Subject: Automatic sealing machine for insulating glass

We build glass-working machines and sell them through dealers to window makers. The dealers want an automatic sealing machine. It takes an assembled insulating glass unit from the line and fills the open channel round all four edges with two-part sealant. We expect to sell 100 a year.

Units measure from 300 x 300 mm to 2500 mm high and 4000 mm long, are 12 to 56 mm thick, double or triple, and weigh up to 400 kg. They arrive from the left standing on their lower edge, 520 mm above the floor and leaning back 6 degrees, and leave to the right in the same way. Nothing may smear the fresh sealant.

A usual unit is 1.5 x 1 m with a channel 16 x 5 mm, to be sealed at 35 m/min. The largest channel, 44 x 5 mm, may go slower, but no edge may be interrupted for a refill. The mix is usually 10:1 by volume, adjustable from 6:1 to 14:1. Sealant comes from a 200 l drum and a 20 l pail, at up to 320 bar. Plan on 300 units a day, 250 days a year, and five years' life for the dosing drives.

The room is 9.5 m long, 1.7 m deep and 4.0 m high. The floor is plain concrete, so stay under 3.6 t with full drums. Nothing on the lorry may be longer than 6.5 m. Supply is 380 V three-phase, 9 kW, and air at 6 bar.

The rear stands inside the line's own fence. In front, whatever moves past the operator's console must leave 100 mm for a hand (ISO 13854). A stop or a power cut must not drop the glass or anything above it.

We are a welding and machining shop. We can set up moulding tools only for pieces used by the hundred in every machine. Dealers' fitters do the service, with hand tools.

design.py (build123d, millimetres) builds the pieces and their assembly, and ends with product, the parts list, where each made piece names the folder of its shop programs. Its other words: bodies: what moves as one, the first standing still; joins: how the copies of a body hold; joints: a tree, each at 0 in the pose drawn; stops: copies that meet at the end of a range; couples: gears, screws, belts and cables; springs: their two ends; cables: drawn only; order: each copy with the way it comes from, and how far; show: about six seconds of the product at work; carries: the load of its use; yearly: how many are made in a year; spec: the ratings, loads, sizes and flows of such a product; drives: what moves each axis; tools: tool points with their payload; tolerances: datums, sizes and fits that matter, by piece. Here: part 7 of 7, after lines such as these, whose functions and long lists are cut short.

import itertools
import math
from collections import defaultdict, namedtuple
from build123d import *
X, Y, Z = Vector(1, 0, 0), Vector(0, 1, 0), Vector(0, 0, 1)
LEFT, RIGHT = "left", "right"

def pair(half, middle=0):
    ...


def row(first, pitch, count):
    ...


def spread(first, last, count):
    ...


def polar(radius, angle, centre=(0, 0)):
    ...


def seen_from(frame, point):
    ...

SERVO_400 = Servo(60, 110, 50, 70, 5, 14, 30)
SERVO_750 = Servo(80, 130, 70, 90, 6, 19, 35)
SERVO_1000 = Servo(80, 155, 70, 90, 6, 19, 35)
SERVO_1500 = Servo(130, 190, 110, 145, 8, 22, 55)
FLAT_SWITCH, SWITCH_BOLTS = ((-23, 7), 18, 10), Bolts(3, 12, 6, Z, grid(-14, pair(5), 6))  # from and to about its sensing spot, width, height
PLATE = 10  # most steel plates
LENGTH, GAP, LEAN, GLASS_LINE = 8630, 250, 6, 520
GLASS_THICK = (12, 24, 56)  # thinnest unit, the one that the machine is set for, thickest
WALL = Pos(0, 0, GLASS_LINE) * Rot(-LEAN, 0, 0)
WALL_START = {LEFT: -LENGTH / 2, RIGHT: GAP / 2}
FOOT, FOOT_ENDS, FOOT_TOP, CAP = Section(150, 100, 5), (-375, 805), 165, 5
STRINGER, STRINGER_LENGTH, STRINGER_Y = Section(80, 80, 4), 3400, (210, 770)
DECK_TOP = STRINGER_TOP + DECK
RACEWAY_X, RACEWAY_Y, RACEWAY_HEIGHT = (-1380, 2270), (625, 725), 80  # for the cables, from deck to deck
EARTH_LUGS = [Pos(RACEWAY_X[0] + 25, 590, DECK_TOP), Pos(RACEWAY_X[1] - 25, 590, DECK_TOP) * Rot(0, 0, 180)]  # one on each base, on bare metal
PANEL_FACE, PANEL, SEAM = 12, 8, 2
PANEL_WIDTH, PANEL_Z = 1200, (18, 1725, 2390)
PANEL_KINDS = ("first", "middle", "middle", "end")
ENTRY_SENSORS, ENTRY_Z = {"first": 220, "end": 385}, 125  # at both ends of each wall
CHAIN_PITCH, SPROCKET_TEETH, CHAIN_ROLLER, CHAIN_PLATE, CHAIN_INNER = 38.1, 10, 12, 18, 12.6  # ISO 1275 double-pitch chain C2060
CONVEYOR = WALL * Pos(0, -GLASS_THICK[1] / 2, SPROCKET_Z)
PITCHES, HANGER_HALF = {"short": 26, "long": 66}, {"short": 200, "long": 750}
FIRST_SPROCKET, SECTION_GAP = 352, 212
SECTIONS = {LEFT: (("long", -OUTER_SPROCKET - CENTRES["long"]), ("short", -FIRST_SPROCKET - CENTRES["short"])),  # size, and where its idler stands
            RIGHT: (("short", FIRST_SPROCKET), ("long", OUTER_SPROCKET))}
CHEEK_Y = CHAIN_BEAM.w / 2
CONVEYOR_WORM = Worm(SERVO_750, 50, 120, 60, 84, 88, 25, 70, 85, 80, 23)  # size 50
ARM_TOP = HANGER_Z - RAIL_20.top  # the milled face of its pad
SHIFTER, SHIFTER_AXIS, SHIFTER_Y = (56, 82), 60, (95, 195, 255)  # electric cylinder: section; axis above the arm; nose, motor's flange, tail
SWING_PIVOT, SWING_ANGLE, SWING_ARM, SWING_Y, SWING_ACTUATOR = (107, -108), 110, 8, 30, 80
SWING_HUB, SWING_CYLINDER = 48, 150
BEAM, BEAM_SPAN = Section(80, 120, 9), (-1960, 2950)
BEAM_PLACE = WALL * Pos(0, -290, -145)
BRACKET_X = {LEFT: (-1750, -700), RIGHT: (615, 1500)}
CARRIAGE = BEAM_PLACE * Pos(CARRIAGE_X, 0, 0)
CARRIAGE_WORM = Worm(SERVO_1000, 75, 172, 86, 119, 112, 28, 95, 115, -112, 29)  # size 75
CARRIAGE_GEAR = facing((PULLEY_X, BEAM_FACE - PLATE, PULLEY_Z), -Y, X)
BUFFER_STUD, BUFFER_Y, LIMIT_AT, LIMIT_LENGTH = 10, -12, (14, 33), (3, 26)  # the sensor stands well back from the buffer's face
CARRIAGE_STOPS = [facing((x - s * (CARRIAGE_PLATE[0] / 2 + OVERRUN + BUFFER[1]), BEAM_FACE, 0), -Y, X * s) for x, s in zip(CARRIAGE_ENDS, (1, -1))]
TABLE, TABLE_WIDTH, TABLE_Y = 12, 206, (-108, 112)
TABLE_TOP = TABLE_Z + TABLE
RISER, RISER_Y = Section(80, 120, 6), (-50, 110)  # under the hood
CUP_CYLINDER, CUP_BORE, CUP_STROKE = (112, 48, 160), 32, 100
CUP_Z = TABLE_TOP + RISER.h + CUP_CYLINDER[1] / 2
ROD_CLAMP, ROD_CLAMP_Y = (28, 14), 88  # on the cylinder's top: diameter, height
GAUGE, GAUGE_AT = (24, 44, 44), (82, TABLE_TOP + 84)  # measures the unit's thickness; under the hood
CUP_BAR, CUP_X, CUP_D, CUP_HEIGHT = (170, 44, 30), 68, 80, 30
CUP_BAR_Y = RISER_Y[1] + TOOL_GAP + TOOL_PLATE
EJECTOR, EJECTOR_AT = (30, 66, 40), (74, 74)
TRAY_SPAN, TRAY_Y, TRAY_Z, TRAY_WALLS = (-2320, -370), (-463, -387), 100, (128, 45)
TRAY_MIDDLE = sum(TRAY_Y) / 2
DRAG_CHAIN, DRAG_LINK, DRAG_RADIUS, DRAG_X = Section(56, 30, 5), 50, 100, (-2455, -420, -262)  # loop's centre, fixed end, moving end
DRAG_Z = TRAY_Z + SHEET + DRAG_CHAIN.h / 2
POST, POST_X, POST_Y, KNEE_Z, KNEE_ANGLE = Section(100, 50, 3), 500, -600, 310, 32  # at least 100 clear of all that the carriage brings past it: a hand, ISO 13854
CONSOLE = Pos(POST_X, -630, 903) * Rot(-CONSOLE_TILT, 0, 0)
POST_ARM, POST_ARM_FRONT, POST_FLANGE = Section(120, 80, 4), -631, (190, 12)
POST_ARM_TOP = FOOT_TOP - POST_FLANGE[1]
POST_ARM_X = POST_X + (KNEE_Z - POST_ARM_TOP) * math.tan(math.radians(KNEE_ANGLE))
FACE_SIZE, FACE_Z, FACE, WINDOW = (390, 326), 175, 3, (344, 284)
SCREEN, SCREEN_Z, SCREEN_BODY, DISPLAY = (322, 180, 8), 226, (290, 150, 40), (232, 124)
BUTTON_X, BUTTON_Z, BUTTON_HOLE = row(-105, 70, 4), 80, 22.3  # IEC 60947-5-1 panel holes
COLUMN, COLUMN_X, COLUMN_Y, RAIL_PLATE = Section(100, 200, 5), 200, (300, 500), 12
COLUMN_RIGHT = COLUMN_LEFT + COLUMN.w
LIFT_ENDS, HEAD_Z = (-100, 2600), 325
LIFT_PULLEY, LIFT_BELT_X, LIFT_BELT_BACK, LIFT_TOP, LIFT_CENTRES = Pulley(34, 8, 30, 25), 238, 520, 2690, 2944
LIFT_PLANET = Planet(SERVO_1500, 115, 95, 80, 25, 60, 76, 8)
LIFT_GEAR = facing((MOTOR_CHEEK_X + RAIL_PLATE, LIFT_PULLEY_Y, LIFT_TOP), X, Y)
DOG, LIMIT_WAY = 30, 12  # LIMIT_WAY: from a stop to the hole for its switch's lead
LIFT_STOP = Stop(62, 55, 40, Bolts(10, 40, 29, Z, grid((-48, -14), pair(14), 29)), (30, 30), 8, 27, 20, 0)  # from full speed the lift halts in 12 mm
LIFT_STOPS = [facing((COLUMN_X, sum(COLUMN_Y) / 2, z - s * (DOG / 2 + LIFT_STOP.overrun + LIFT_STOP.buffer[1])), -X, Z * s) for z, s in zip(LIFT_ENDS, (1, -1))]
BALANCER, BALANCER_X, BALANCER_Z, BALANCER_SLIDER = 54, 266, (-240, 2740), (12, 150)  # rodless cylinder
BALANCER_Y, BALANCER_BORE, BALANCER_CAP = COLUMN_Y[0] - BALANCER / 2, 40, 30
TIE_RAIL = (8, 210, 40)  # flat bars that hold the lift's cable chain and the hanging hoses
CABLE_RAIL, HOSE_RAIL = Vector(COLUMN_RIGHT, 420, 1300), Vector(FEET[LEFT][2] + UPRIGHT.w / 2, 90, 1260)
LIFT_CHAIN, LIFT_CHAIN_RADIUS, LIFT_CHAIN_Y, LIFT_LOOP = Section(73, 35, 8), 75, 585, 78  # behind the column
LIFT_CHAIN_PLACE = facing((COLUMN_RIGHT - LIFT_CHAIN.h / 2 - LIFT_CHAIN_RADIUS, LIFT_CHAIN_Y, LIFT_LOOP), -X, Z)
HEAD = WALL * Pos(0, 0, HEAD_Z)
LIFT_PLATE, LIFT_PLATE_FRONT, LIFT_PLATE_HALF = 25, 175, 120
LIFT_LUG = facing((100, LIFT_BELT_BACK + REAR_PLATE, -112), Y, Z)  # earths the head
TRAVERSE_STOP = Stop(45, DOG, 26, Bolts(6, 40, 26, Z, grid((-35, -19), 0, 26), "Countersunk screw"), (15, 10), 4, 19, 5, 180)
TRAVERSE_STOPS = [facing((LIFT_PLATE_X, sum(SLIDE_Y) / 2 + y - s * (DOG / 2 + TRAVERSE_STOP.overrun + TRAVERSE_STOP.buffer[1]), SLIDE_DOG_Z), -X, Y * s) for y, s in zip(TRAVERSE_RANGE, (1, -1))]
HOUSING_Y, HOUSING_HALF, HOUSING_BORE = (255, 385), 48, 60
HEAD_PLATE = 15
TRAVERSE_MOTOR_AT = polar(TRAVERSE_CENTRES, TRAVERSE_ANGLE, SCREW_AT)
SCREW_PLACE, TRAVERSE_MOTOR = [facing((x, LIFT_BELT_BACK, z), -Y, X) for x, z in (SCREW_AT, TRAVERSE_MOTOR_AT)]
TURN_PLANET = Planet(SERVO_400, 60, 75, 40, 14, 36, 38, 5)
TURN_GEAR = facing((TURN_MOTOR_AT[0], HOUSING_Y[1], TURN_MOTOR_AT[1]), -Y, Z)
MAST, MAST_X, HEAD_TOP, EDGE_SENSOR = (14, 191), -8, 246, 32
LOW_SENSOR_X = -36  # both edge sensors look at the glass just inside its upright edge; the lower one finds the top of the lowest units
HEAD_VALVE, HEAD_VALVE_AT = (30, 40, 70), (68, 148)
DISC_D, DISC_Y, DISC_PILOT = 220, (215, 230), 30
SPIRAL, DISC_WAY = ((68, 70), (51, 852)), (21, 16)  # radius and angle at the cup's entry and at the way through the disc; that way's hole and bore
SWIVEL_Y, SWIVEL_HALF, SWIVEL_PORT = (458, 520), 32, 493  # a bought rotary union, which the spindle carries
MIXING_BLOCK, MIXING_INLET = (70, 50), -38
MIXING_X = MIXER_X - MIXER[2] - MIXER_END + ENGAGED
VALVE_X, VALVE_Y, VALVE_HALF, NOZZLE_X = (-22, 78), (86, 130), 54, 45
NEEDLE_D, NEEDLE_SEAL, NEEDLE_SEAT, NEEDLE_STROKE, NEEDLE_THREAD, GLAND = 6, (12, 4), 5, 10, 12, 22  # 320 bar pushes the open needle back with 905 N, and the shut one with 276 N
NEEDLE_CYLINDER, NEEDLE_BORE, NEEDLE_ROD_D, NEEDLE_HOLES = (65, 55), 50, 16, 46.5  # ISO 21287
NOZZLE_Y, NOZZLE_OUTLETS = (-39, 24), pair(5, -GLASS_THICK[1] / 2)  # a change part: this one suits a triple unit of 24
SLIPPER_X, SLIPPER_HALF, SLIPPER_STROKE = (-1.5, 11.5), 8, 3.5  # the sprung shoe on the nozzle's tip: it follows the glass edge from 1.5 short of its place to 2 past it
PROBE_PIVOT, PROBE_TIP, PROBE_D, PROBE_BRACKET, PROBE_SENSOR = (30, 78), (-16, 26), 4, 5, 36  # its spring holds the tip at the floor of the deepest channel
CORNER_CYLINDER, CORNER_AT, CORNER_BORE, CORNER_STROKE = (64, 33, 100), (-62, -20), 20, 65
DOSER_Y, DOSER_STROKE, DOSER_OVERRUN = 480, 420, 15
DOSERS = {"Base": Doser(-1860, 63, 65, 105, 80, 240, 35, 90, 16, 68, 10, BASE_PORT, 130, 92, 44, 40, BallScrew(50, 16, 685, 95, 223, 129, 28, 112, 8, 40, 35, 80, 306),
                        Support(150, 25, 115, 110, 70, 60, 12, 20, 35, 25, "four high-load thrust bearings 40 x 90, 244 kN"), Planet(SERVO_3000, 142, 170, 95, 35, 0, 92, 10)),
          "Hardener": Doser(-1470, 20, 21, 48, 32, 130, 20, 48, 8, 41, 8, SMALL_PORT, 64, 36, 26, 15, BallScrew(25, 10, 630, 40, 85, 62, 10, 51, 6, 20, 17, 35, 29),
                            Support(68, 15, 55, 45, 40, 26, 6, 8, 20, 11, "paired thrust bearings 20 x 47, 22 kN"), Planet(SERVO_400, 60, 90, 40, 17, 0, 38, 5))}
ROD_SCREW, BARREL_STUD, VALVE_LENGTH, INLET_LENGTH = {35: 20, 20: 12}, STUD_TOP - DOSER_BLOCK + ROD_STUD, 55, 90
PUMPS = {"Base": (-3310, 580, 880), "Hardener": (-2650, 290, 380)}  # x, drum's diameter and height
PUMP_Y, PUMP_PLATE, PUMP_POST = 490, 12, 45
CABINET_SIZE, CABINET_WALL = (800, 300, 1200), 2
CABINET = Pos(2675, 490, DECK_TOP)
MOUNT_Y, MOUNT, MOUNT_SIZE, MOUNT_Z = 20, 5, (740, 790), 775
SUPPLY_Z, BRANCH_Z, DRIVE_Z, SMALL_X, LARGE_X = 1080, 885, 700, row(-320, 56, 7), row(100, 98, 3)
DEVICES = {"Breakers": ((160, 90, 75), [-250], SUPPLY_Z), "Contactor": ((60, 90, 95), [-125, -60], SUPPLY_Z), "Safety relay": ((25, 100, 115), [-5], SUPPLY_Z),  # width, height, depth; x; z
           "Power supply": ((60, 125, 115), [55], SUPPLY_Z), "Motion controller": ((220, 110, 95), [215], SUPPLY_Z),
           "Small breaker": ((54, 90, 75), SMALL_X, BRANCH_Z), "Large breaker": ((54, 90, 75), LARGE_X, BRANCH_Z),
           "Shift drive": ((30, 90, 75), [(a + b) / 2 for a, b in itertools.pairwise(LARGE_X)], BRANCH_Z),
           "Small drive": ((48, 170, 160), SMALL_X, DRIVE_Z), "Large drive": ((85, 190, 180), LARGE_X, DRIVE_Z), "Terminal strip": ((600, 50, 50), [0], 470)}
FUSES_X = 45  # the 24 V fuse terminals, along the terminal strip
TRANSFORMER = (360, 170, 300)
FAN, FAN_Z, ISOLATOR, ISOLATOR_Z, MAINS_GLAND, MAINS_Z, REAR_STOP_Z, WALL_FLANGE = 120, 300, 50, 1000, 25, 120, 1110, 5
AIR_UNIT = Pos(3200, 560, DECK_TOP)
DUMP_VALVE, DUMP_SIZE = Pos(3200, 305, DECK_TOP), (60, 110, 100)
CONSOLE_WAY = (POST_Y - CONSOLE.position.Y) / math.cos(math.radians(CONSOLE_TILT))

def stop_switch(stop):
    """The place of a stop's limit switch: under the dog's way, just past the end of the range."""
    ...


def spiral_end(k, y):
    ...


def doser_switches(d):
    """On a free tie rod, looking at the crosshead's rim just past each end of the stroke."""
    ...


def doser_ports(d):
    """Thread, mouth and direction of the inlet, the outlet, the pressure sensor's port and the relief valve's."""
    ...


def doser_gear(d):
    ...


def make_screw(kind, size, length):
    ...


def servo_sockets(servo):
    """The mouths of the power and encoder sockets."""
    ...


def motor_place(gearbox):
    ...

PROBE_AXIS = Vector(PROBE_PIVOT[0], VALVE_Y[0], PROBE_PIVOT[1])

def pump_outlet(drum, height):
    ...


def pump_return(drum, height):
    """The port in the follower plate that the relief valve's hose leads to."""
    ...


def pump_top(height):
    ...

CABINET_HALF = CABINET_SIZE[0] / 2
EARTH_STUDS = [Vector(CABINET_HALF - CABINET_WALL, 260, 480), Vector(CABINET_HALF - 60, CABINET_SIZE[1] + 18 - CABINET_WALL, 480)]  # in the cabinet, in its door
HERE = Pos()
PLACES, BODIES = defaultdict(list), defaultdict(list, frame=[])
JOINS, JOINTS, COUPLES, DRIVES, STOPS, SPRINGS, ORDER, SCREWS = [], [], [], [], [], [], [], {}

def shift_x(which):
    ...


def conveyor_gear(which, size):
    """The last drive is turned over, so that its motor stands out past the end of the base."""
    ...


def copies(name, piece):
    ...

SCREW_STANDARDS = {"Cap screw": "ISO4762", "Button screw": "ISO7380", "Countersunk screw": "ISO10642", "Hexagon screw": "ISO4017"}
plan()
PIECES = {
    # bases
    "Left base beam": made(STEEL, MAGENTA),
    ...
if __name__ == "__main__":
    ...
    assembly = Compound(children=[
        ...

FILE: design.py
        *copies("Countersunk screw M8x20", make_screw("Countersunk screw", 8, 20)),  # Countersunk screw M8x20
        *copies("Countersunk screw M8x35", make_screw("Countersunk screw", 8, 35)),  # Countersunk screw M8x35
        *copies("Hexagon screw M10x45", make_screw("Hexagon screw", 10, 45)),  # Hexagon screw M10x45
        *copies("Hexagon screw M12x30", make_screw("Hexagon screw", 12, 30)),  # Hexagon screw M12x30
        *copies("Hexagon screw M16x40", make_screw("Hexagon screw", 16, 40)),  # Hexagon screw M16x40
        *copies("Hexagon screw M24x180", make_screw("Hexagon screw", 24, 180)),  # Hexagon screw M24x180
    ])


# ================================================================ cables, hoses and air lines
# 380 V, 3 phases, 15 A: mains gland > isolator > breaker D 16 A > transformer (10 kVA); a breaker C 6 A feeds the 24 V supply.
# Earth: mains core > terminal strip > the transformer's star point, 0 V, a stud in the cabinet and in its door, a lug on each base and on the lift, and a core in each motor's power cable.
# 220 V, 3 phases, 26 A: transformer > breaker C 25 A > two contactors in series > a breaker for each of ten servo drives > a power and an encoder cable to its motor.
#   Small drives (C 10 A, 17 A peak, 1.5 mm2 cores): four conveyors, traverse, nozzle turn, hardener doser.
#   Large drives (C 20 A, 50 A peak, 4 mm2 cores): glass carriage, lift, base doser. The lift's brake pair lies in its power cable, on that drive's brake output.
# 24 V, 20 A, always on: power supply > 4 mm2 cores > fuse terminals on the strip: 2 A each for motion controller, safety relay, sensors, touch panel and fan; 15 A for the switched rail.
#   Controller inputs: four entry sensors, thickness gauge, two edge sensors, depth probe, two pressure sensors, vacuum switch, three buttons,
#   two limit switches each for carriage, lift, traverse and both dosers, and two end switches each for swing arm, cups and corner plate.
# 24 V, switched by the fourth pole of both contactors: two shift drives (5 A, 10 A peak), each with a power and an encoder and end switch cable to its cylinder, and through a 4 A fuse the controller's outputs.
#   Controller outputs: ejector, cup and clamp valves, head valves, valve island (swing arm, pumps, both inlet and both outlet valves).
# Stop: both break contacts of either button (console, cabinet) work the safety relay. It drops the contactors, takes the torque off every servo drive, sets the brake,
#   and drops both coils of the dump valve. Pumps and air cylinders are then vented, and springs shut the inlet valves, the outlet valves and the needle; a check valve keeps the cups' vacuum.
# Air, 6 to 8 bar: shut-off, filter, regulator > dump valve > valve island, pumps, swing actuator, ejector and cups, head valves (needle, corner plate). The balance cylinder's regulator lies ahead of the dump valve.
#   The cups come to the glass at 1.5 bar; once the vacuum stands, their cylinder is vented and its rod clamp shuts, so that they hold the glass in the wall's plane and push no more.
# Sealant, each of two: drum pump > inlet valve (open only to fill) > doser > outlet valve (open only to dose) > hose > check valve > mixing block; then mixer > rotary union > spindle > needle > nozzle.
#   Each relief valve has a hose back to its drum.
CABLES, LANES = [], itertools.count()
POWER, SIGNAL, AIR, HOSE, EARTH = "black rubber", "#3a3a3e plastic", "#2b3f73 plastic", "black rubber", "#8fb024 plastic"
OVER_RACEWAY, FRONT_LANE, UNDER_BASE = DECK_TOP + RACEWAY_HEIGHT + 25, (STRINGER_Y[0] + 10, DECK_TOP + 8), FOOT_TOP - 25


def on(body, frame, *points):
    return [(body, seen_from(frame, p)) for p in points]


def fixed(*points):
    return on("frame", HERE, *points)


def cable(d, finish, route):
    """Straight runs from point to point, with round corners."""
    ways = [(b - a).normalized() for (_, a), (_, b) in zip(route, route[1:])]
    through = [[route[0][0], list(route[0][1]), list(ways[0])]]
    for (_, a), (body, p), (_, b), before, after in zip(route, route[1:], route[2:], ways, ways[1:]):
        reach = min(4 * d, 0.48 * (p - a).length, 0.48 * (b - p).length)
        through += [[body, list(p - before * reach), list(before)], [body, list(p + after * reach), list(after)]]
    CABLES.append({"d": d, "finish": finish, "through": through + [[route[-1][0], list(route[-1][1]), list(ways[-1])]]})


def lane():
    tier, place = divmod(next(LANES), 10)
    return RACEWAY_Y[0] + 9.5 + 9 * place, DECK_TOP + 16 + 9 * tier


def lead(d, finish, x, route):
    """From the terminal strip, or from the air unit, along the raceway to x, and on from there."""
    y, z = lane()
    if finish == AIR:
        start = [*on("frame", AIR_UNIT, *[((y - sum(RACEWAY_Y) / 2) / 2, out, z - DECK_TOP) for out in (-100, -140)]),
                 *fixed((RACEWAY_X[1] - 70, AIR_UNIT.position.Y - 140, z), (RACEWAY_X[1] - 70, y - 100, OVER_RACEWAY), (RACEWAY_X[1] - 70, y, OVER_RACEWAY), (RACEWAY_X[1] - 200, y, z))]
    else:
        terminal = seen_from(CABINET, (z - DECK_TOP - 305, MOUNT_Y + 35, DEVICES["Terminal strip"][2] - 25))
        start = fixed(terminal, terminal - Z * 100, (terminal.X, y, z + 150), (terminal.X, y, z))
    cable(d, finish, start + fixed((x + 60, y, z), (x, y, OVER_RACEWAY)) + route)


def by_front(x, to, k=0):
    """Forward from the raceway at x, and along the front stringer to another x."""
    y, z = FRONT_LANE[0] + 10 * k, FRONT_LANE[1]
    return fixed((x, RACEWAY_Y[0] - 80, OVER_RACEWAY), (x, y, z), (to, y, z))


def under_base(x, y, z=UNDER_BASE):
    return fixed((x, 120, FRONT_LANE[1]), (x, 120, z), (x, y, z))


def plugs(body, frame, servo, room=60):
    """For the power and the encoder cable: thickness, finish, and the last stretch into the motor's socket."""
    return [(d, finish, on(body, frame, p + Y * room, p)) for d, finish, p in zip((8, 6), (POWER, SIGNAL), servo_sockets(servo))]


def up_column(k, top):
    x, y = COLUMN_RIGHT + 16 + 9 * (k % 2), COLUMN_Y[1] - 55 + 9 * (k // 2)
    return on("frame", WALL, (x, 640, -100), (x, y, 0), (x, y, top))


def hanging(near, far, z):
    """The half circle at the bottom of a loop, from below one point to below another; z: its centre's height."""
    middle, out = (near + far) / 2, (near - far) / 2
    out, middle = Vector(out.X, out.Y), Vector(middle.X, middle.Y, z)
    return [middle + out * u + Z * (out.length * v) for u, v in (polar(1.035, -a) for a in row(15, 30, 6))]


def head_loop(k):
    """Up the column, and through the cable chain to the tie post on the lift."""
    y, r, centre = LIFT_CHAIN_Y + 11 * (k // 2 - 2), LIFT_CHAIN_RADIUS + 12 * (k % 2 - 0.5), LIFT_CHAIN_PLACE.position
    near, far, top = Vector(centre.X + r, y, CABLE_RAIL.Z), Vector(centre.X - r, y, 0), CABLE_RAIL.Z + 110 + 10 * (k % 2)
    return [*up_column(k + 2, top), *on("frame", WALL, (near.X, y, top), *hanging(near, far, centre.Z)), *on("lift", HEAD, far + Z * 70)]


def through_chain(k):
    loop, _, moving = DRAG_X
    y, x, upper, hole = TRAY_MIDDLE + 10 * k - 5, TRAY_SPAN[1] + 40, DRAG_Z + 2 * DRAG_RADIUS + 2, (9 * k - 4.5, TABLE_Y[0] + 13)
    bend = [(loop + u, y, DRAG_Z + DRAG_RADIUS + v) for u, v in (polar(DRAG_RADIUS + 3, a) for a in row(255, -30, 6))]
    return [*by_front(-960, -580, k), *under_base(-580, -380, DRAG_Z + 2), *fixed((x, -380, DRAG_Z + 2), (x, y, DRAG_Z + 2), *bend),
            *on("carriage", HERE, (moving + 45, y, upper)), *on("carriage", CARRIAGE, (60, hole[1] - 15, -40), (*hole, 30), (*hole, TABLE_TOP + 40),
                                                               (EJECTOR_AT[0] + 12 * k - 6, -40, TABLE_TOP + 25), (EJECTOR_AT[0] + 12 * k - 6, EJECTOR_AT[1] - EJECTOR[1] / 2, TABLE_TOP + 25))]


def through_disc(k, *points):
    """From the head valves into the hose cup, round it side by side with the others, and out through the disc."""
    (outer, start), (inner, end), y = *SPIRAL, DISC_Y[1] + 3.4 + 3.9 * k
    beside, steps = Vector(polar(4.5, 72 * k)[0], 0, polar(4.5, 72 * k)[1]), 24
    turns = [polar(r, a) for r, a in zip(spread(outer + 6, inner, steps), spread(start + 25, end - 25, steps))]
    spiral, valve = [(x, y, z) for x, z in turns], Vector(HEAD_VALVE_AT[0] + 5 * k - 10, HOUSING_Y[1] - HEAD_VALVE[1], HEAD_VALVE_AT[1] - 20)
    return [*on("traverse", HEAD, valve, valve - Y * 30, spiral_end(0, HOUSING_Y[0] + 30) + beside, spiral_end(0, y) + beside, *spiral[:steps // 2]),
            *on("nozzle turn", HEAD, *spiral[steps // 2:], spiral_end(1, y) + beside, spiral_end(1, DISC_Y[0] - 22) + beside, *points)]


def wire_conveyors():
    for which in SECTIONS:
        body = f"{which} shift"
        for size, x in SECTIONS[which]:
            motor = CONVEYOR * Pos(x, 0, 0) * conveyor_gear(which, size) * motor_place(CONVEYOR_WORM)
            for k, (d, finish, end) in enumerate(plugs(body, motor, SERVO_750, 100)):
                leave = {LEFT: {"long": -1200, "short": -1020}, RIGHT: {"short": 1320, "long": 2100}}[which][size] + 15 * k
                lead(d, finish, leave, by_front(leave, end[0][1].X, k) + end)
        x, axis = shift_x(which), ARM_TOP + SHIFTER_AXIS
        for d, finish, dx in ((6, POWER, -6), (5, SIGNAL, 6)):
            leave, y = max(x - 150, -1250) + dx, 320 + dx
            lead(d, finish, leave, fixed((leave, y, OVER_RACEWAY), (x + dx, y, OVER_RACEWAY)) + on("frame", CONVEYOR, (x + dx, SHIFTER_Y[2] + 40, axis), (x + dx, SHIFTER_Y[2], axis)))
        for k, (kind, spot) in enumerate(ENTRY_SENSORS.items()):
            x, leave = WALL_START[which] + PANEL_KINDS.index(kind) * PANEL_WIDTH + spot, {LEFT: (-1090, -1060), RIGHT: (560, 2140)}[which][k]
            lead(4, SIGNAL, leave, by_front(leave, x, 5 * k - 3) + on("frame", WALL, (x, 160, ENTRY_Z), (x, PANEL_FACE + 48, ENTRY_Z)))
    pivot = CONVEYOR * Pos(SWING_PIVOT[0] - FIRST_SPROCKET, CHEEK_Y + PLATE + SWING_ACTUATOR / 2 + 24, SWING_PIVOT[1])
    for k, (d, finish, x) in enumerate(((6, AIR, -45), (4, SIGNAL, -90), (6, AIR, 15 - SWING_CYLINDER))):
        leave = -290 - 12 * k
        lead(d, finish, leave, fixed((leave, 560, OVER_RACEWAY), (leave, 380, FRONT_LANE[1]), (leave, 280, FRONT_LANE[1] + 40)) + on("left shift", pivot, (x, 50, 0), (x, 0, 0)))


def wire_front():
    for k, (d, finish, end) in enumerate(plugs("frame", BEAM_PLACE * CARRIAGE_GEAR * motor_place(CARRIAGE_WORM), SERVO_1000)):
        x = -2200 + 15 * k
        lead(d, finish, -1280, by_front(-1280, x, k - 2) + under_base(x, -380) + fixed((x, -380, 380)) + end)
    for stop, x, leave in zip(CARRIAGE_STOPS, (BRACKET_X[LEFT][0] - 110, BRACKET_X[RIGHT][1] + 110), (-1300, 1700)):
        tail, below = seen_from(stop, (-70, *LIMIT_AT)), -BEAM.h / 2 - 12
        lead(4, SIGNAL, leave, by_front(leave, x, 2) + under_base(x, -300) + on("frame", BEAM_PLACE, (x, 0, below), (tail.X, 0, below), (tail.X, tail.Y, below), tail, seen_from(stop, (-LIMIT_LENGTH[1] - 8, *LIMIT_AT))))
    for k, finish in enumerate((SIGNAL, AIR)):
        lead(8, finish, -960, through_chain(k))
    way = POST_ARM_TOP - POST_ARM.h / 2 - 8
    for x, end in ((-5, [(0, 90, SCREEN_Z), (0, SCREEN_BODY[2], SCREEN_Z)]), (5, [(BUTTON_X[3], 90, BUTTON_Z), (BUTTON_X[3], 47 - FACE, BUTTON_Z)])):
        lead(7, SIGNAL, 720 + x, by_front(720 + x, POST_ARM_X + x) + under_base(POST_ARM_X + x, POST_Y, way)
             + fixed((POST_ARM_X + x, POST_Y, POST_ARM_TOP + 25), (POST_X + x, POST_Y, KNEE_Z)) + on("frame", CONSOLE, (x, CONSOLE_WAY - 18, 40), *end))
    for k, (a, b) in enumerate(zip(BUTTON_X, BUTTON_X[1:])):  # 24 V from button to button, and each one's own core back to the cable's end
        for start, end, y, z in ((a + 5, b - 5, 70, BUTTON_Z), (a, BUTTON_X[3] + 4 * k - 4, 78 + 4 * k, BUTTON_Z - 6)):
            cable(3, SIGNAL, on("frame", CONSOLE, (start, 47 - FACE, z), (start, y, z), (end, y, z), (end, 47 - FACE, z)))
    ejector, middle = (EJECTOR_AT[0], EJECTOR_AT[1] + 9, TABLE_TOP + EJECTOR[2] + 8), CUP_Z - CUP_CYLINDER[1] / 2 - 20
    for x in pair(CUP_X):  # vacuum
        over = [] if x > 0 else [(EJECTOR_AT[0], -75, middle), (x, -75, middle)]
        cable(6, AIR, on("carriage", CARRIAGE, ejector, (*ejector[:2], middle), *over, (x, 20, middle), (x, 20, CUP_Z)) + on("cups", CARRIAGE, (x, CUP_BAR_Y - 18, CUP_Z)))
    valve, flank, clamp = (ejector[0], ejector[1] - 18, ejector[2]), CUP_CYLINDER[0] / 2, CUP_Z + CUP_CYLINDER[1] / 2 + ROD_CLAMP[1] / 2
    for d, finish, (x, y, z) in ((4, AIR, (flank, -30, CUP_Z + 12)), (4, AIR, (flank, 60, CUP_Z + 12)), (3, SIGNAL, (flank, 0, CUP_Z + 18)), (4, AIR, (ROD_CLAMP[0] / 2, ROD_CLAMP_Y, clamp))):
        cable(d, finish, on("carriage", CARRIAGE, valve, (90, valve[1], middle), (90, y, z), (x, y, z)))
    x, (y, z) = -RISER.w / 2 - GAUGE[0] / 2, GAUGE_AT
    cable(3, SIGNAL, on("carriage", CARRIAGE, valve, (*valve[:2], z), (valve[0], -68, z), (x, -68, z), (x, y - GAUGE[1] / 2, z)))


def wire_column():
    leave = COLUMN_RIGHT + 20
    for k, (d, finish, end) in enumerate(plugs("frame", WALL * LIFT_GEAR * motor_place(LIFT_PLANET), SERVO_1500, 40)):
        lead(d, finish, leave, up_column(k, LIFT_TOP - 200) + on("frame", WALL, (leave + 10 * k, 592, LIFT_TOP - 100), (leave + 10 * k, 592, LIFT_TOP)) + end)
    tail = Vector(FLAT_SWITCH[0][0], 0, FLAT_SWITCH[2] / 2)
    for stop in LIFT_STOPS:  # in at the column's foot, and out through the rail plate
        way = [seen_from(stop, p) for p in ((LIMIT_WAY, 0, -35), (LIMIT_WAY, 0, tail.Z), seen_from(stop_switch(LIFT_STOP), tail))]
        lead(4, SIGNAL, leave, fixed((leave, RACEWAY_Y[0] - 25, OVER_RACEWAY)) + on("frame", WALL, (285, 560, -160), (285, way[0].Y, -160), (way[0].X, way[0].Y, -160), *way))
    port = (BALANCER_X + BALANCER / 2, BALANCER_Y, BALANCER_Z[0] + BALANCER_CAP + 10)
    lead(8, AIR, 360, on("frame", WALL, (360, *port[1:]), port))
    for k, (d, finish, end) in enumerate(plugs("lift", HEAD * TRAVERSE_MOTOR, SERVO_400, 45)):
        lead(d, finish, leave, head_loop(k) + on("lift", HEAD, (90 - 9 * k, 566, 70), (90 - 9 * k, 566, -70), (TRAVERSE_MOTOR_AT[0], 566, -75 - 10 * k)) + end)
    for k, (d, finish, end) in enumerate(plugs("traverse", HEAD * TURN_GEAR * motor_place(TURN_PLANET), SERVO_400, 32)):
        lead(d, finish, leave, head_loop(k + 2) + on("lift", HEAD, (140, 590, 150)) + on("traverse", HEAD, (40 + 10 * k, 440, 255), (40 + 10 * k, 340, 255)) + end)
    valves = (HEAD_VALVE_AT[0], HOUSING_Y[1] - HEAD_VALVE[1] / 2, HEAD_VALVE_AT[1] + HEAD_VALVE[2] / 2)
    for k, finish in enumerate((SIGNAL, AIR)):
        x = valves[0] + 14 * k - 7
        lead(8, finish, leave, head_loop(k + 4) + on("lift", HEAD, (150, 610, 120)) + on("traverse", HEAD, (x, 440, 222), (x, valves[1], 222), (x, *valves[1:])))
    lead(5, EARTH, leave, head_loop(6) + on("lift", HEAD, (98, 604, 70), (98, 604, -20), seen_from(LIFT_LUG, (70, 0, 12)), seen_from(LIFT_LUG, (40, 0, 3.5)), seen_from(LIFT_LUG, (20, 0, 3.5))))
    for k, stop in enumerate(TRAVERSE_STOPS):
        end, bend = [seen_from(stop * stop_switch(TRAVERSE_STOP), tail - X * out) for out in (0, 15)]
        lead(4, SIGNAL, leave, head_loop(7 + k) + on("lift", HEAD, (bend.X, 540, LIFT_PLATE_HALF + 20), (bend.X, bend.Y, LIFT_PLATE_HALF + 20), bend, end))
    y = HOUSING_Y[1] + HEAD_PLATE / 2 + 15
    for x, z in ((MAST_X, HEAD_TOP + MAST[1] + 14), (LOW_SENSOR_X, HEAD_TOP + 14)):
        cable(3, SIGNAL, on("traverse", HEAD, (valves[0] - 15, valves[1], valves[2] - 10), (30, valves[1], 200), (30, y + 15, 250), (x, y + 15, 250), (x, y + 15, z), (x, y, z)))
    switches = (CORNER_AT[0], 160, CORNER_AT[1] + CORNER_CYLINDER[0] / 2)
    cable(3, SIGNAL, through_disc(4, (PROBE_PIVOT[0], 160, PROBE_PIVOT[1]), PROBE_AXIS + Y * PROBE_SENSOR))
    cable(3, SIGNAL, on("nozzle turn", HEAD, PROBE_AXIS + Y * PROBE_SENSOR, (PROBE_PIVOT[0], 145, PROBE_PIVOT[1]), (switches[0], 145, PROBE_PIVOT[1]), (*switches[:2], 35), switches))  # on the same plug
    for k, y in enumerate((165, 192)):
        cable(4, AIR, through_disc(k, (-20, y - 5, 68), (NOZZLE_X, y, 68), (NOZZLE_X, y, NEEDLE_CYLINDER[0] / 2)))
    for k, y in enumerate((130, 175), 2):
        cable(4, AIR, through_disc(k, (CORNER_AT[0], y, 45), (CORNER_AT[0], y, switches[2])))

def wire_dosers():
    leave = RACEWAY_X[0] + 70
    end = MIXING_X - MIXING_BLOCK[0] - VALVE_LENGTH
    inlets = {"Base": [(MIXING_X + MIXING_INLET, SWIVEL_PORT, -MIXING_BLOCK[1] / 2 - VALVE_LENGTH - out) for out in (60, 0)],
              "Hardener": [(end - 70, SWIVEL_PORT, -140), (end - 70, SWIVEL_PORT, 0), (end, SWIVEL_PORT, 0)]}
    for k, (name, d) in enumerate(DOSERS.items()):
        place, (x, drum, height), hose = Pos(d.x, DOSER_Y, DECK_TOP), PUMPS[name], (28, 14)[k]
        for n, (size, finish, end) in enumerate(plugs("frame", place * doser_gear(d) * motor_place(d.gearbox), d.gearbox.servo)):
            lead(size, finish, leave + 10 * n, fixed((leave + 10 * n, 640, end[0][1].Z), (end[0][1].X + 40, 640, end[0][1].Z)) + end)
        inlet, outlet, sensor, relief = [[seen_from(place, mouth + way * ((INLET_LENGTH if way.Y else VALVE_LENGTH) + out)) for out in (0, 4 * hose if way.Y else 35)] for _, mouth, way in doser_ports(d)]
        for pilot in (inlet[0] - Y * 30 + Z * (27, 24)[k], outlet[0] + Y * 30 + Z * (27, 24)[k]):
            lead(6, AIR, leave, fixed((leave, pilot.Y, OVER_RACEWAY + 20), (pilot.X, pilot.Y, OVER_RACEWAY + 20), pilot))
        lead(4, SIGNAL, leave, by_front(leave, sensor[1].X, 3) + fixed(*sensor[::-1]))
        for n, switch in enumerate(doser_switches(d)):
            end, bend = [seen_from(place * switch, -X * (d.rod / 2 + out)) for out in (16, 46 + 8 * n)]
            lead(4, SIGNAL, leave, fixed((leave, bend.Y, OVER_RACEWAY + 40), (bend.X, bend.Y, OVER_RACEWAY + 40), bend, end))
        pump = Pos(x, PUMP_Y, DECK_TOP)
        spout, y = seen_from(pump, pump_outlet(drum, height)), inlet[1].Y + 30 * k
        cable(hose, HOSE, fixed(spout, (spout.X, y, spout.Z), (d.x, y, spout.Z), *inlet[::-1]))
        back, y = seen_from(pump, pump_return(drum, height)), (700, 620)[k]
        cable(14, HOSE, fixed(*relief, (relief[1].X, y, 500), (relief[1].X, y, back.Z + 100), (back.X, y, back.Z + 100), back + Z * 100, back))
        rail = seen_from(WALL, HOSE_RAIL + Vector(TIE_RAIL[0] + hose / 2 + 1, TIE_RAIL[1] - 25 - 40 * k, 0))
        loop = hanging(rail, seen_from(HEAD, inlets[name][0]), 500)
        cable(hose, HOSE, fixed(*outlet, (d.x, 320, 1500), (d.x + 250, 320, rail.Z + 230), rail + Z * 230, *loop) + on("traverse", HEAD, *inlets[name]))
        motor = seen_from(pump, (0, drum / 6 + 10, pump_top(height) + drum / 4))
        lead(10, AIR, leave, fixed((leave - 60, 820, OVER_RACEWAY + 60), (x, 820, OVER_RACEWAY + 60), (x, 820, motor.Z), motor))


def wire_cabinet():
    def terminal(name, k=0, top=False, along_it=0):
        (_, height, depth), xs, z = DEVICES[name]
        return [(xs[k] + along_it, MOUNT_Y + depth - 20, z + (height / 2 + out) * (1 if top else -1)) for out in (0, 18 if top and z == BRANCH_Z else 35)]

    def link(d, a, b, depth=230, finish=POWER):
        cable(d, finish, on("frame", CABINET, *a, (a[1][0], depth, a[1][2]), (b[1][0], depth, b[1][2]), *b[::-1]))

    side_wall, middle = CABINET_HALF - 45, CABINET_SIZE[1] / 2
    cable(16, POWER, on("frame", CABINET, (CABINET_HALF + 75, 335, 8 - DECK_TOP), (CABINET_HALF + 75, 335, MAINS_Z), (CABINET_HALF + 75, middle, MAINS_Z), (side_wall - 30, middle, MAINS_Z),
                        (side_wall - 30, 250, MAINS_Z + 300), (side_wall - 70, 250, ISOLATOR_Z - 80), (side_wall - 70, middle, ISOLATOR_Z - 10), (side_wall, middle, ISOLATOR_Z - 10)))
    primary, secondary, star = [[(x, 155, TRANSFORMER[2] + out) for out in (0, 50)] for x in (-60, 60, 180)]
    link(12, [(side_wall - out, middle, ISOLATOR_Z + 12) for out in (0, 35)], terminal("Breakers", 0, True, -50))
    link(12, terminal("Breakers", 0, False, -50), primary)
    link(12, secondary, terminal("Breakers", 0, True, 5), 250)
    link(12, terminal("Breakers", 0, False, 5), terminal("Contactor"), 140)
    link(5, star, terminal("Terminal strip", 0, False, 180), 200, EARTH)
    link(12, terminal("Contactor", top=True), terminal("Contactor", 1, True), 140)
    link(6, terminal("Breakers", 0, False, 55), terminal("Power supply", top=True), 180)
    fuses_in, fuses_out = [terminal("Terminal strip", 0, top, FUSES_X) for top in (False, True)]
    link(8, terminal("Power supply"), fuses_in, 215)
    link(5, fuses_out, terminal("Contactor", 0, False, 20), 230)
    link(5, terminal("Contactor", 1, False, 20), fuses_in, 200)
    link(5, fuses_out, terminal("Motion controller", 0, False, -60), 230)
    for k, x in enumerate(DEVICES["Shift drive"][1]):
        link(5, terminal("Contactor", 1, False, 20), terminal("Shift drive", k, True), 205)
        link(4, terminal("Motion controller"), terminal("Shift drive", k, True, 8), 130, SIGNAL)
        link(8, terminal("Shift drive", k), terminal("Terminal strip", 0, True, x), 260)
    link(4, terminal("Safety relay", top=True), terminal("Contactor", 1, True), 160)
    for name in ("Safety relay", "Motion controller"):
        link(4, fuses_out, terminal(name), 230)
        link(8, terminal(name), terminal("Terminal strip", top=True), 245)
    link(4, terminal("Terminal strip"), [(side_wall - out, middle, FAN_Z + 40) for out in (0, 35)], 120)
    for size, d in (("Small", 8), ("Large", 12)):
        for k, x in enumerate(DEVICES[f"{size} drive"][1]):
            link(12, terminal("Contactor", 1), terminal(f"{size} breaker", k, True), 150)
            cable(d, POWER, on("frame", CABINET, *terminal(f"{size} breaker", k), *terminal(f"{size} drive", k, True)[::-1]))
            link(8, terminal(f"{size} drive", k), terminal("Terminal strip", 0, True, 0.85 * x), 215)
    link(4, terminal("Safety relay", top=True), [(CABINET_HALF - 47 - out, middle, REAR_STOP_Z) for out in (0, 25)], 190)
    stud, door = EARTH_STUDS[0] - X * 14, EARTH_STUDS[1] - Y * 14
    link(5, terminal("Terminal strip"), [tuple(stud - X * out) for out in (0, 30)], 200, EARTH)
    cable(5, EARTH, on("frame", CABINET, stud, stud + Vector(-20, 0, -15), stud + Vector(-20, 0, -120), door + Vector(0, -25, -120), door - Y * 25, door))
    for lug in EARTH_LUGS:
        way = [seen_from(lug, p) for p in ((90, 0, OVER_RACEWAY - DECK_TOP), (60, 0, 3.5), (20, 0, 3.5))]
        lead(5, EARTH, way[0].X, fixed(*way))
    lead(8, SIGNAL, RACEWAY_X[1] - 130, fixed((RACEWAY_X[1] - 130, 400, OVER_RACEWAY)) + on("frame", AIR_UNIT, (0, -160, 62), (0, -100, 62)))
    coil, half = DUMP_SIZE[2] + 40, DUMP_SIZE[0] / 2
    for y in pair(DUMP_SIZE[1] / 4):  # from the safety relay, one lead for each channel
        lead(5, SIGNAL, RACEWAY_X[1] - 150, fixed((RACEWAY_X[1] - 150, DUMP_VALVE.position.Y + y, DECK_TOP + coil + 30)) + on("frame", DUMP_VALVE, (0, y, coil + 30), (0, y, coil)))
    for out, y, port in ((95, -25, (32, 190)), (70, 25, (-55, 35))):  # from the regulator, and back to the valve island
        cable(12, AIR, on("frame", AIR_UNIT, (30, *port), (out, *port)) + on("frame", DUMP_VALVE, (out, y, 50), (half, y, 50)))


for wire in (wire_dosers, wire_conveyors, wire_front, wire_column, wire_cabinet):
    wire()

def dosed(stroke):
    return {"base doser": stroke, "hardener doser": stroke}


def carried(x):
    """The carriage at x, and the conveyors in step with it since it took hold of the glass."""
    turn = (x + 1200) * 360 / (SPROCKET_TEETH * CHAIN_PITCH)
    return {"carriage": x, **{f"{which} {size} conveyor": turn for which in SECTIONS for size in PITCHES}}


product = {
    "name": "Insulating glass sealing robot",
    "yearly": 100,
    "pieces": {**{name: piece if "bought" in piece else {"folder": name.lower().replace(" ", "_"), **piece} for name, piece in PIECES.items()},
               **{name: {"bought": f"{SCREW_STANDARDS[kind]} M{size}x{length}"} for name, (kind, size, length) in SCREWS.items()}},
    "bodies": dict(BODIES),
    "joins": JOINS,
    "joints": JOINTS,
    "couples": COUPLES,
    "drives": DRIVES,
    "stops": STOPS,
    "springs": SPRINGS,
    "tools": [{"on": "Nozzle-1", "at": list(seen_from(HEAD, (0, -GLASS_THICK[1] / 2, 0))), "payload_kg": 2}],
    "cables": CABLES,
    "order": ORDER,
    "tolerances": {"together": [["Cross slide", "Spindle housing"], ["Column flange", "Column seat"]]},  # the dowel holes get their last cut through both; the programs take each to size
    "carries": [{"on": [f"V pad-{n}" for n in row(1, 2, 16)], "newtons": 4000}],
    "show": [{"move": {"carriage": -1200, "lift": -HEAD_Z, "traverse": 60, "left shift": -4, "right shift": -4}, "seconds": 0.7},
             {"move": {"cups": 78, "traverse": -4, "corner plate": CORNER_STROKE, "nozzle shoe": -SLIPPER_X[0], "depth probe": -10}, "seconds": 0.3},
             {"move": {"needle": NEEDLE_STROKE, "corner plate": 0}, "seconds": 0.2},
             {"move": {"lift": 1500, **dosed(46)}, "seconds": 1},
             {"move": {"nozzle turn": 90}, "seconds": 0.3},
             {"move": {**carried(0), **dosed(76)}, "seconds": 0.8},
             {"move": {"nozzle turn": 180}, "seconds": 0.3},
             {"move": {"lift": -HEAD_Z, **dosed(122)}, "seconds": 1},
             {"move": {"nozzle turn": 270}, "seconds": 0.3},
             {"move": {"swing arm": SWING_ANGLE}, "seconds": 0.3},
             {"move": {**carried(-1200), **dosed(152)}, "seconds": 0.8},
             {"move": {"needle": 0, "traverse": 60, "nozzle shoe": 0, "depth probe": 0}, "seconds": 0.2},
             {"move": {"lift": 0, "nozzle turn": 0, **dosed(0)}, "seconds": 0.5},
             {"move": carried(1500), "seconds": 1.2}],
    "spec": {"size": [LENGTH, 1490, 3200], "grams": 3000000,
             "volts": 380, "watts": 9000,
             "flows": [{"of": "sealant", "bar": 320, "in": list(seen_from(HEAD, (MIXING_X + MIXING_INLET, SWIVEL_PORT, 2 - MIXING_BLOCK[1] / 2 - VALVE_LENGTH))),
                        "out": list(seen_from(HEAD, (0, NOZZLE_OUTLETS[0], 0))), "open": {"needle": NEEDLE_STROKE}, "shut": {"needle": 0}, "bore": 4}]},
}
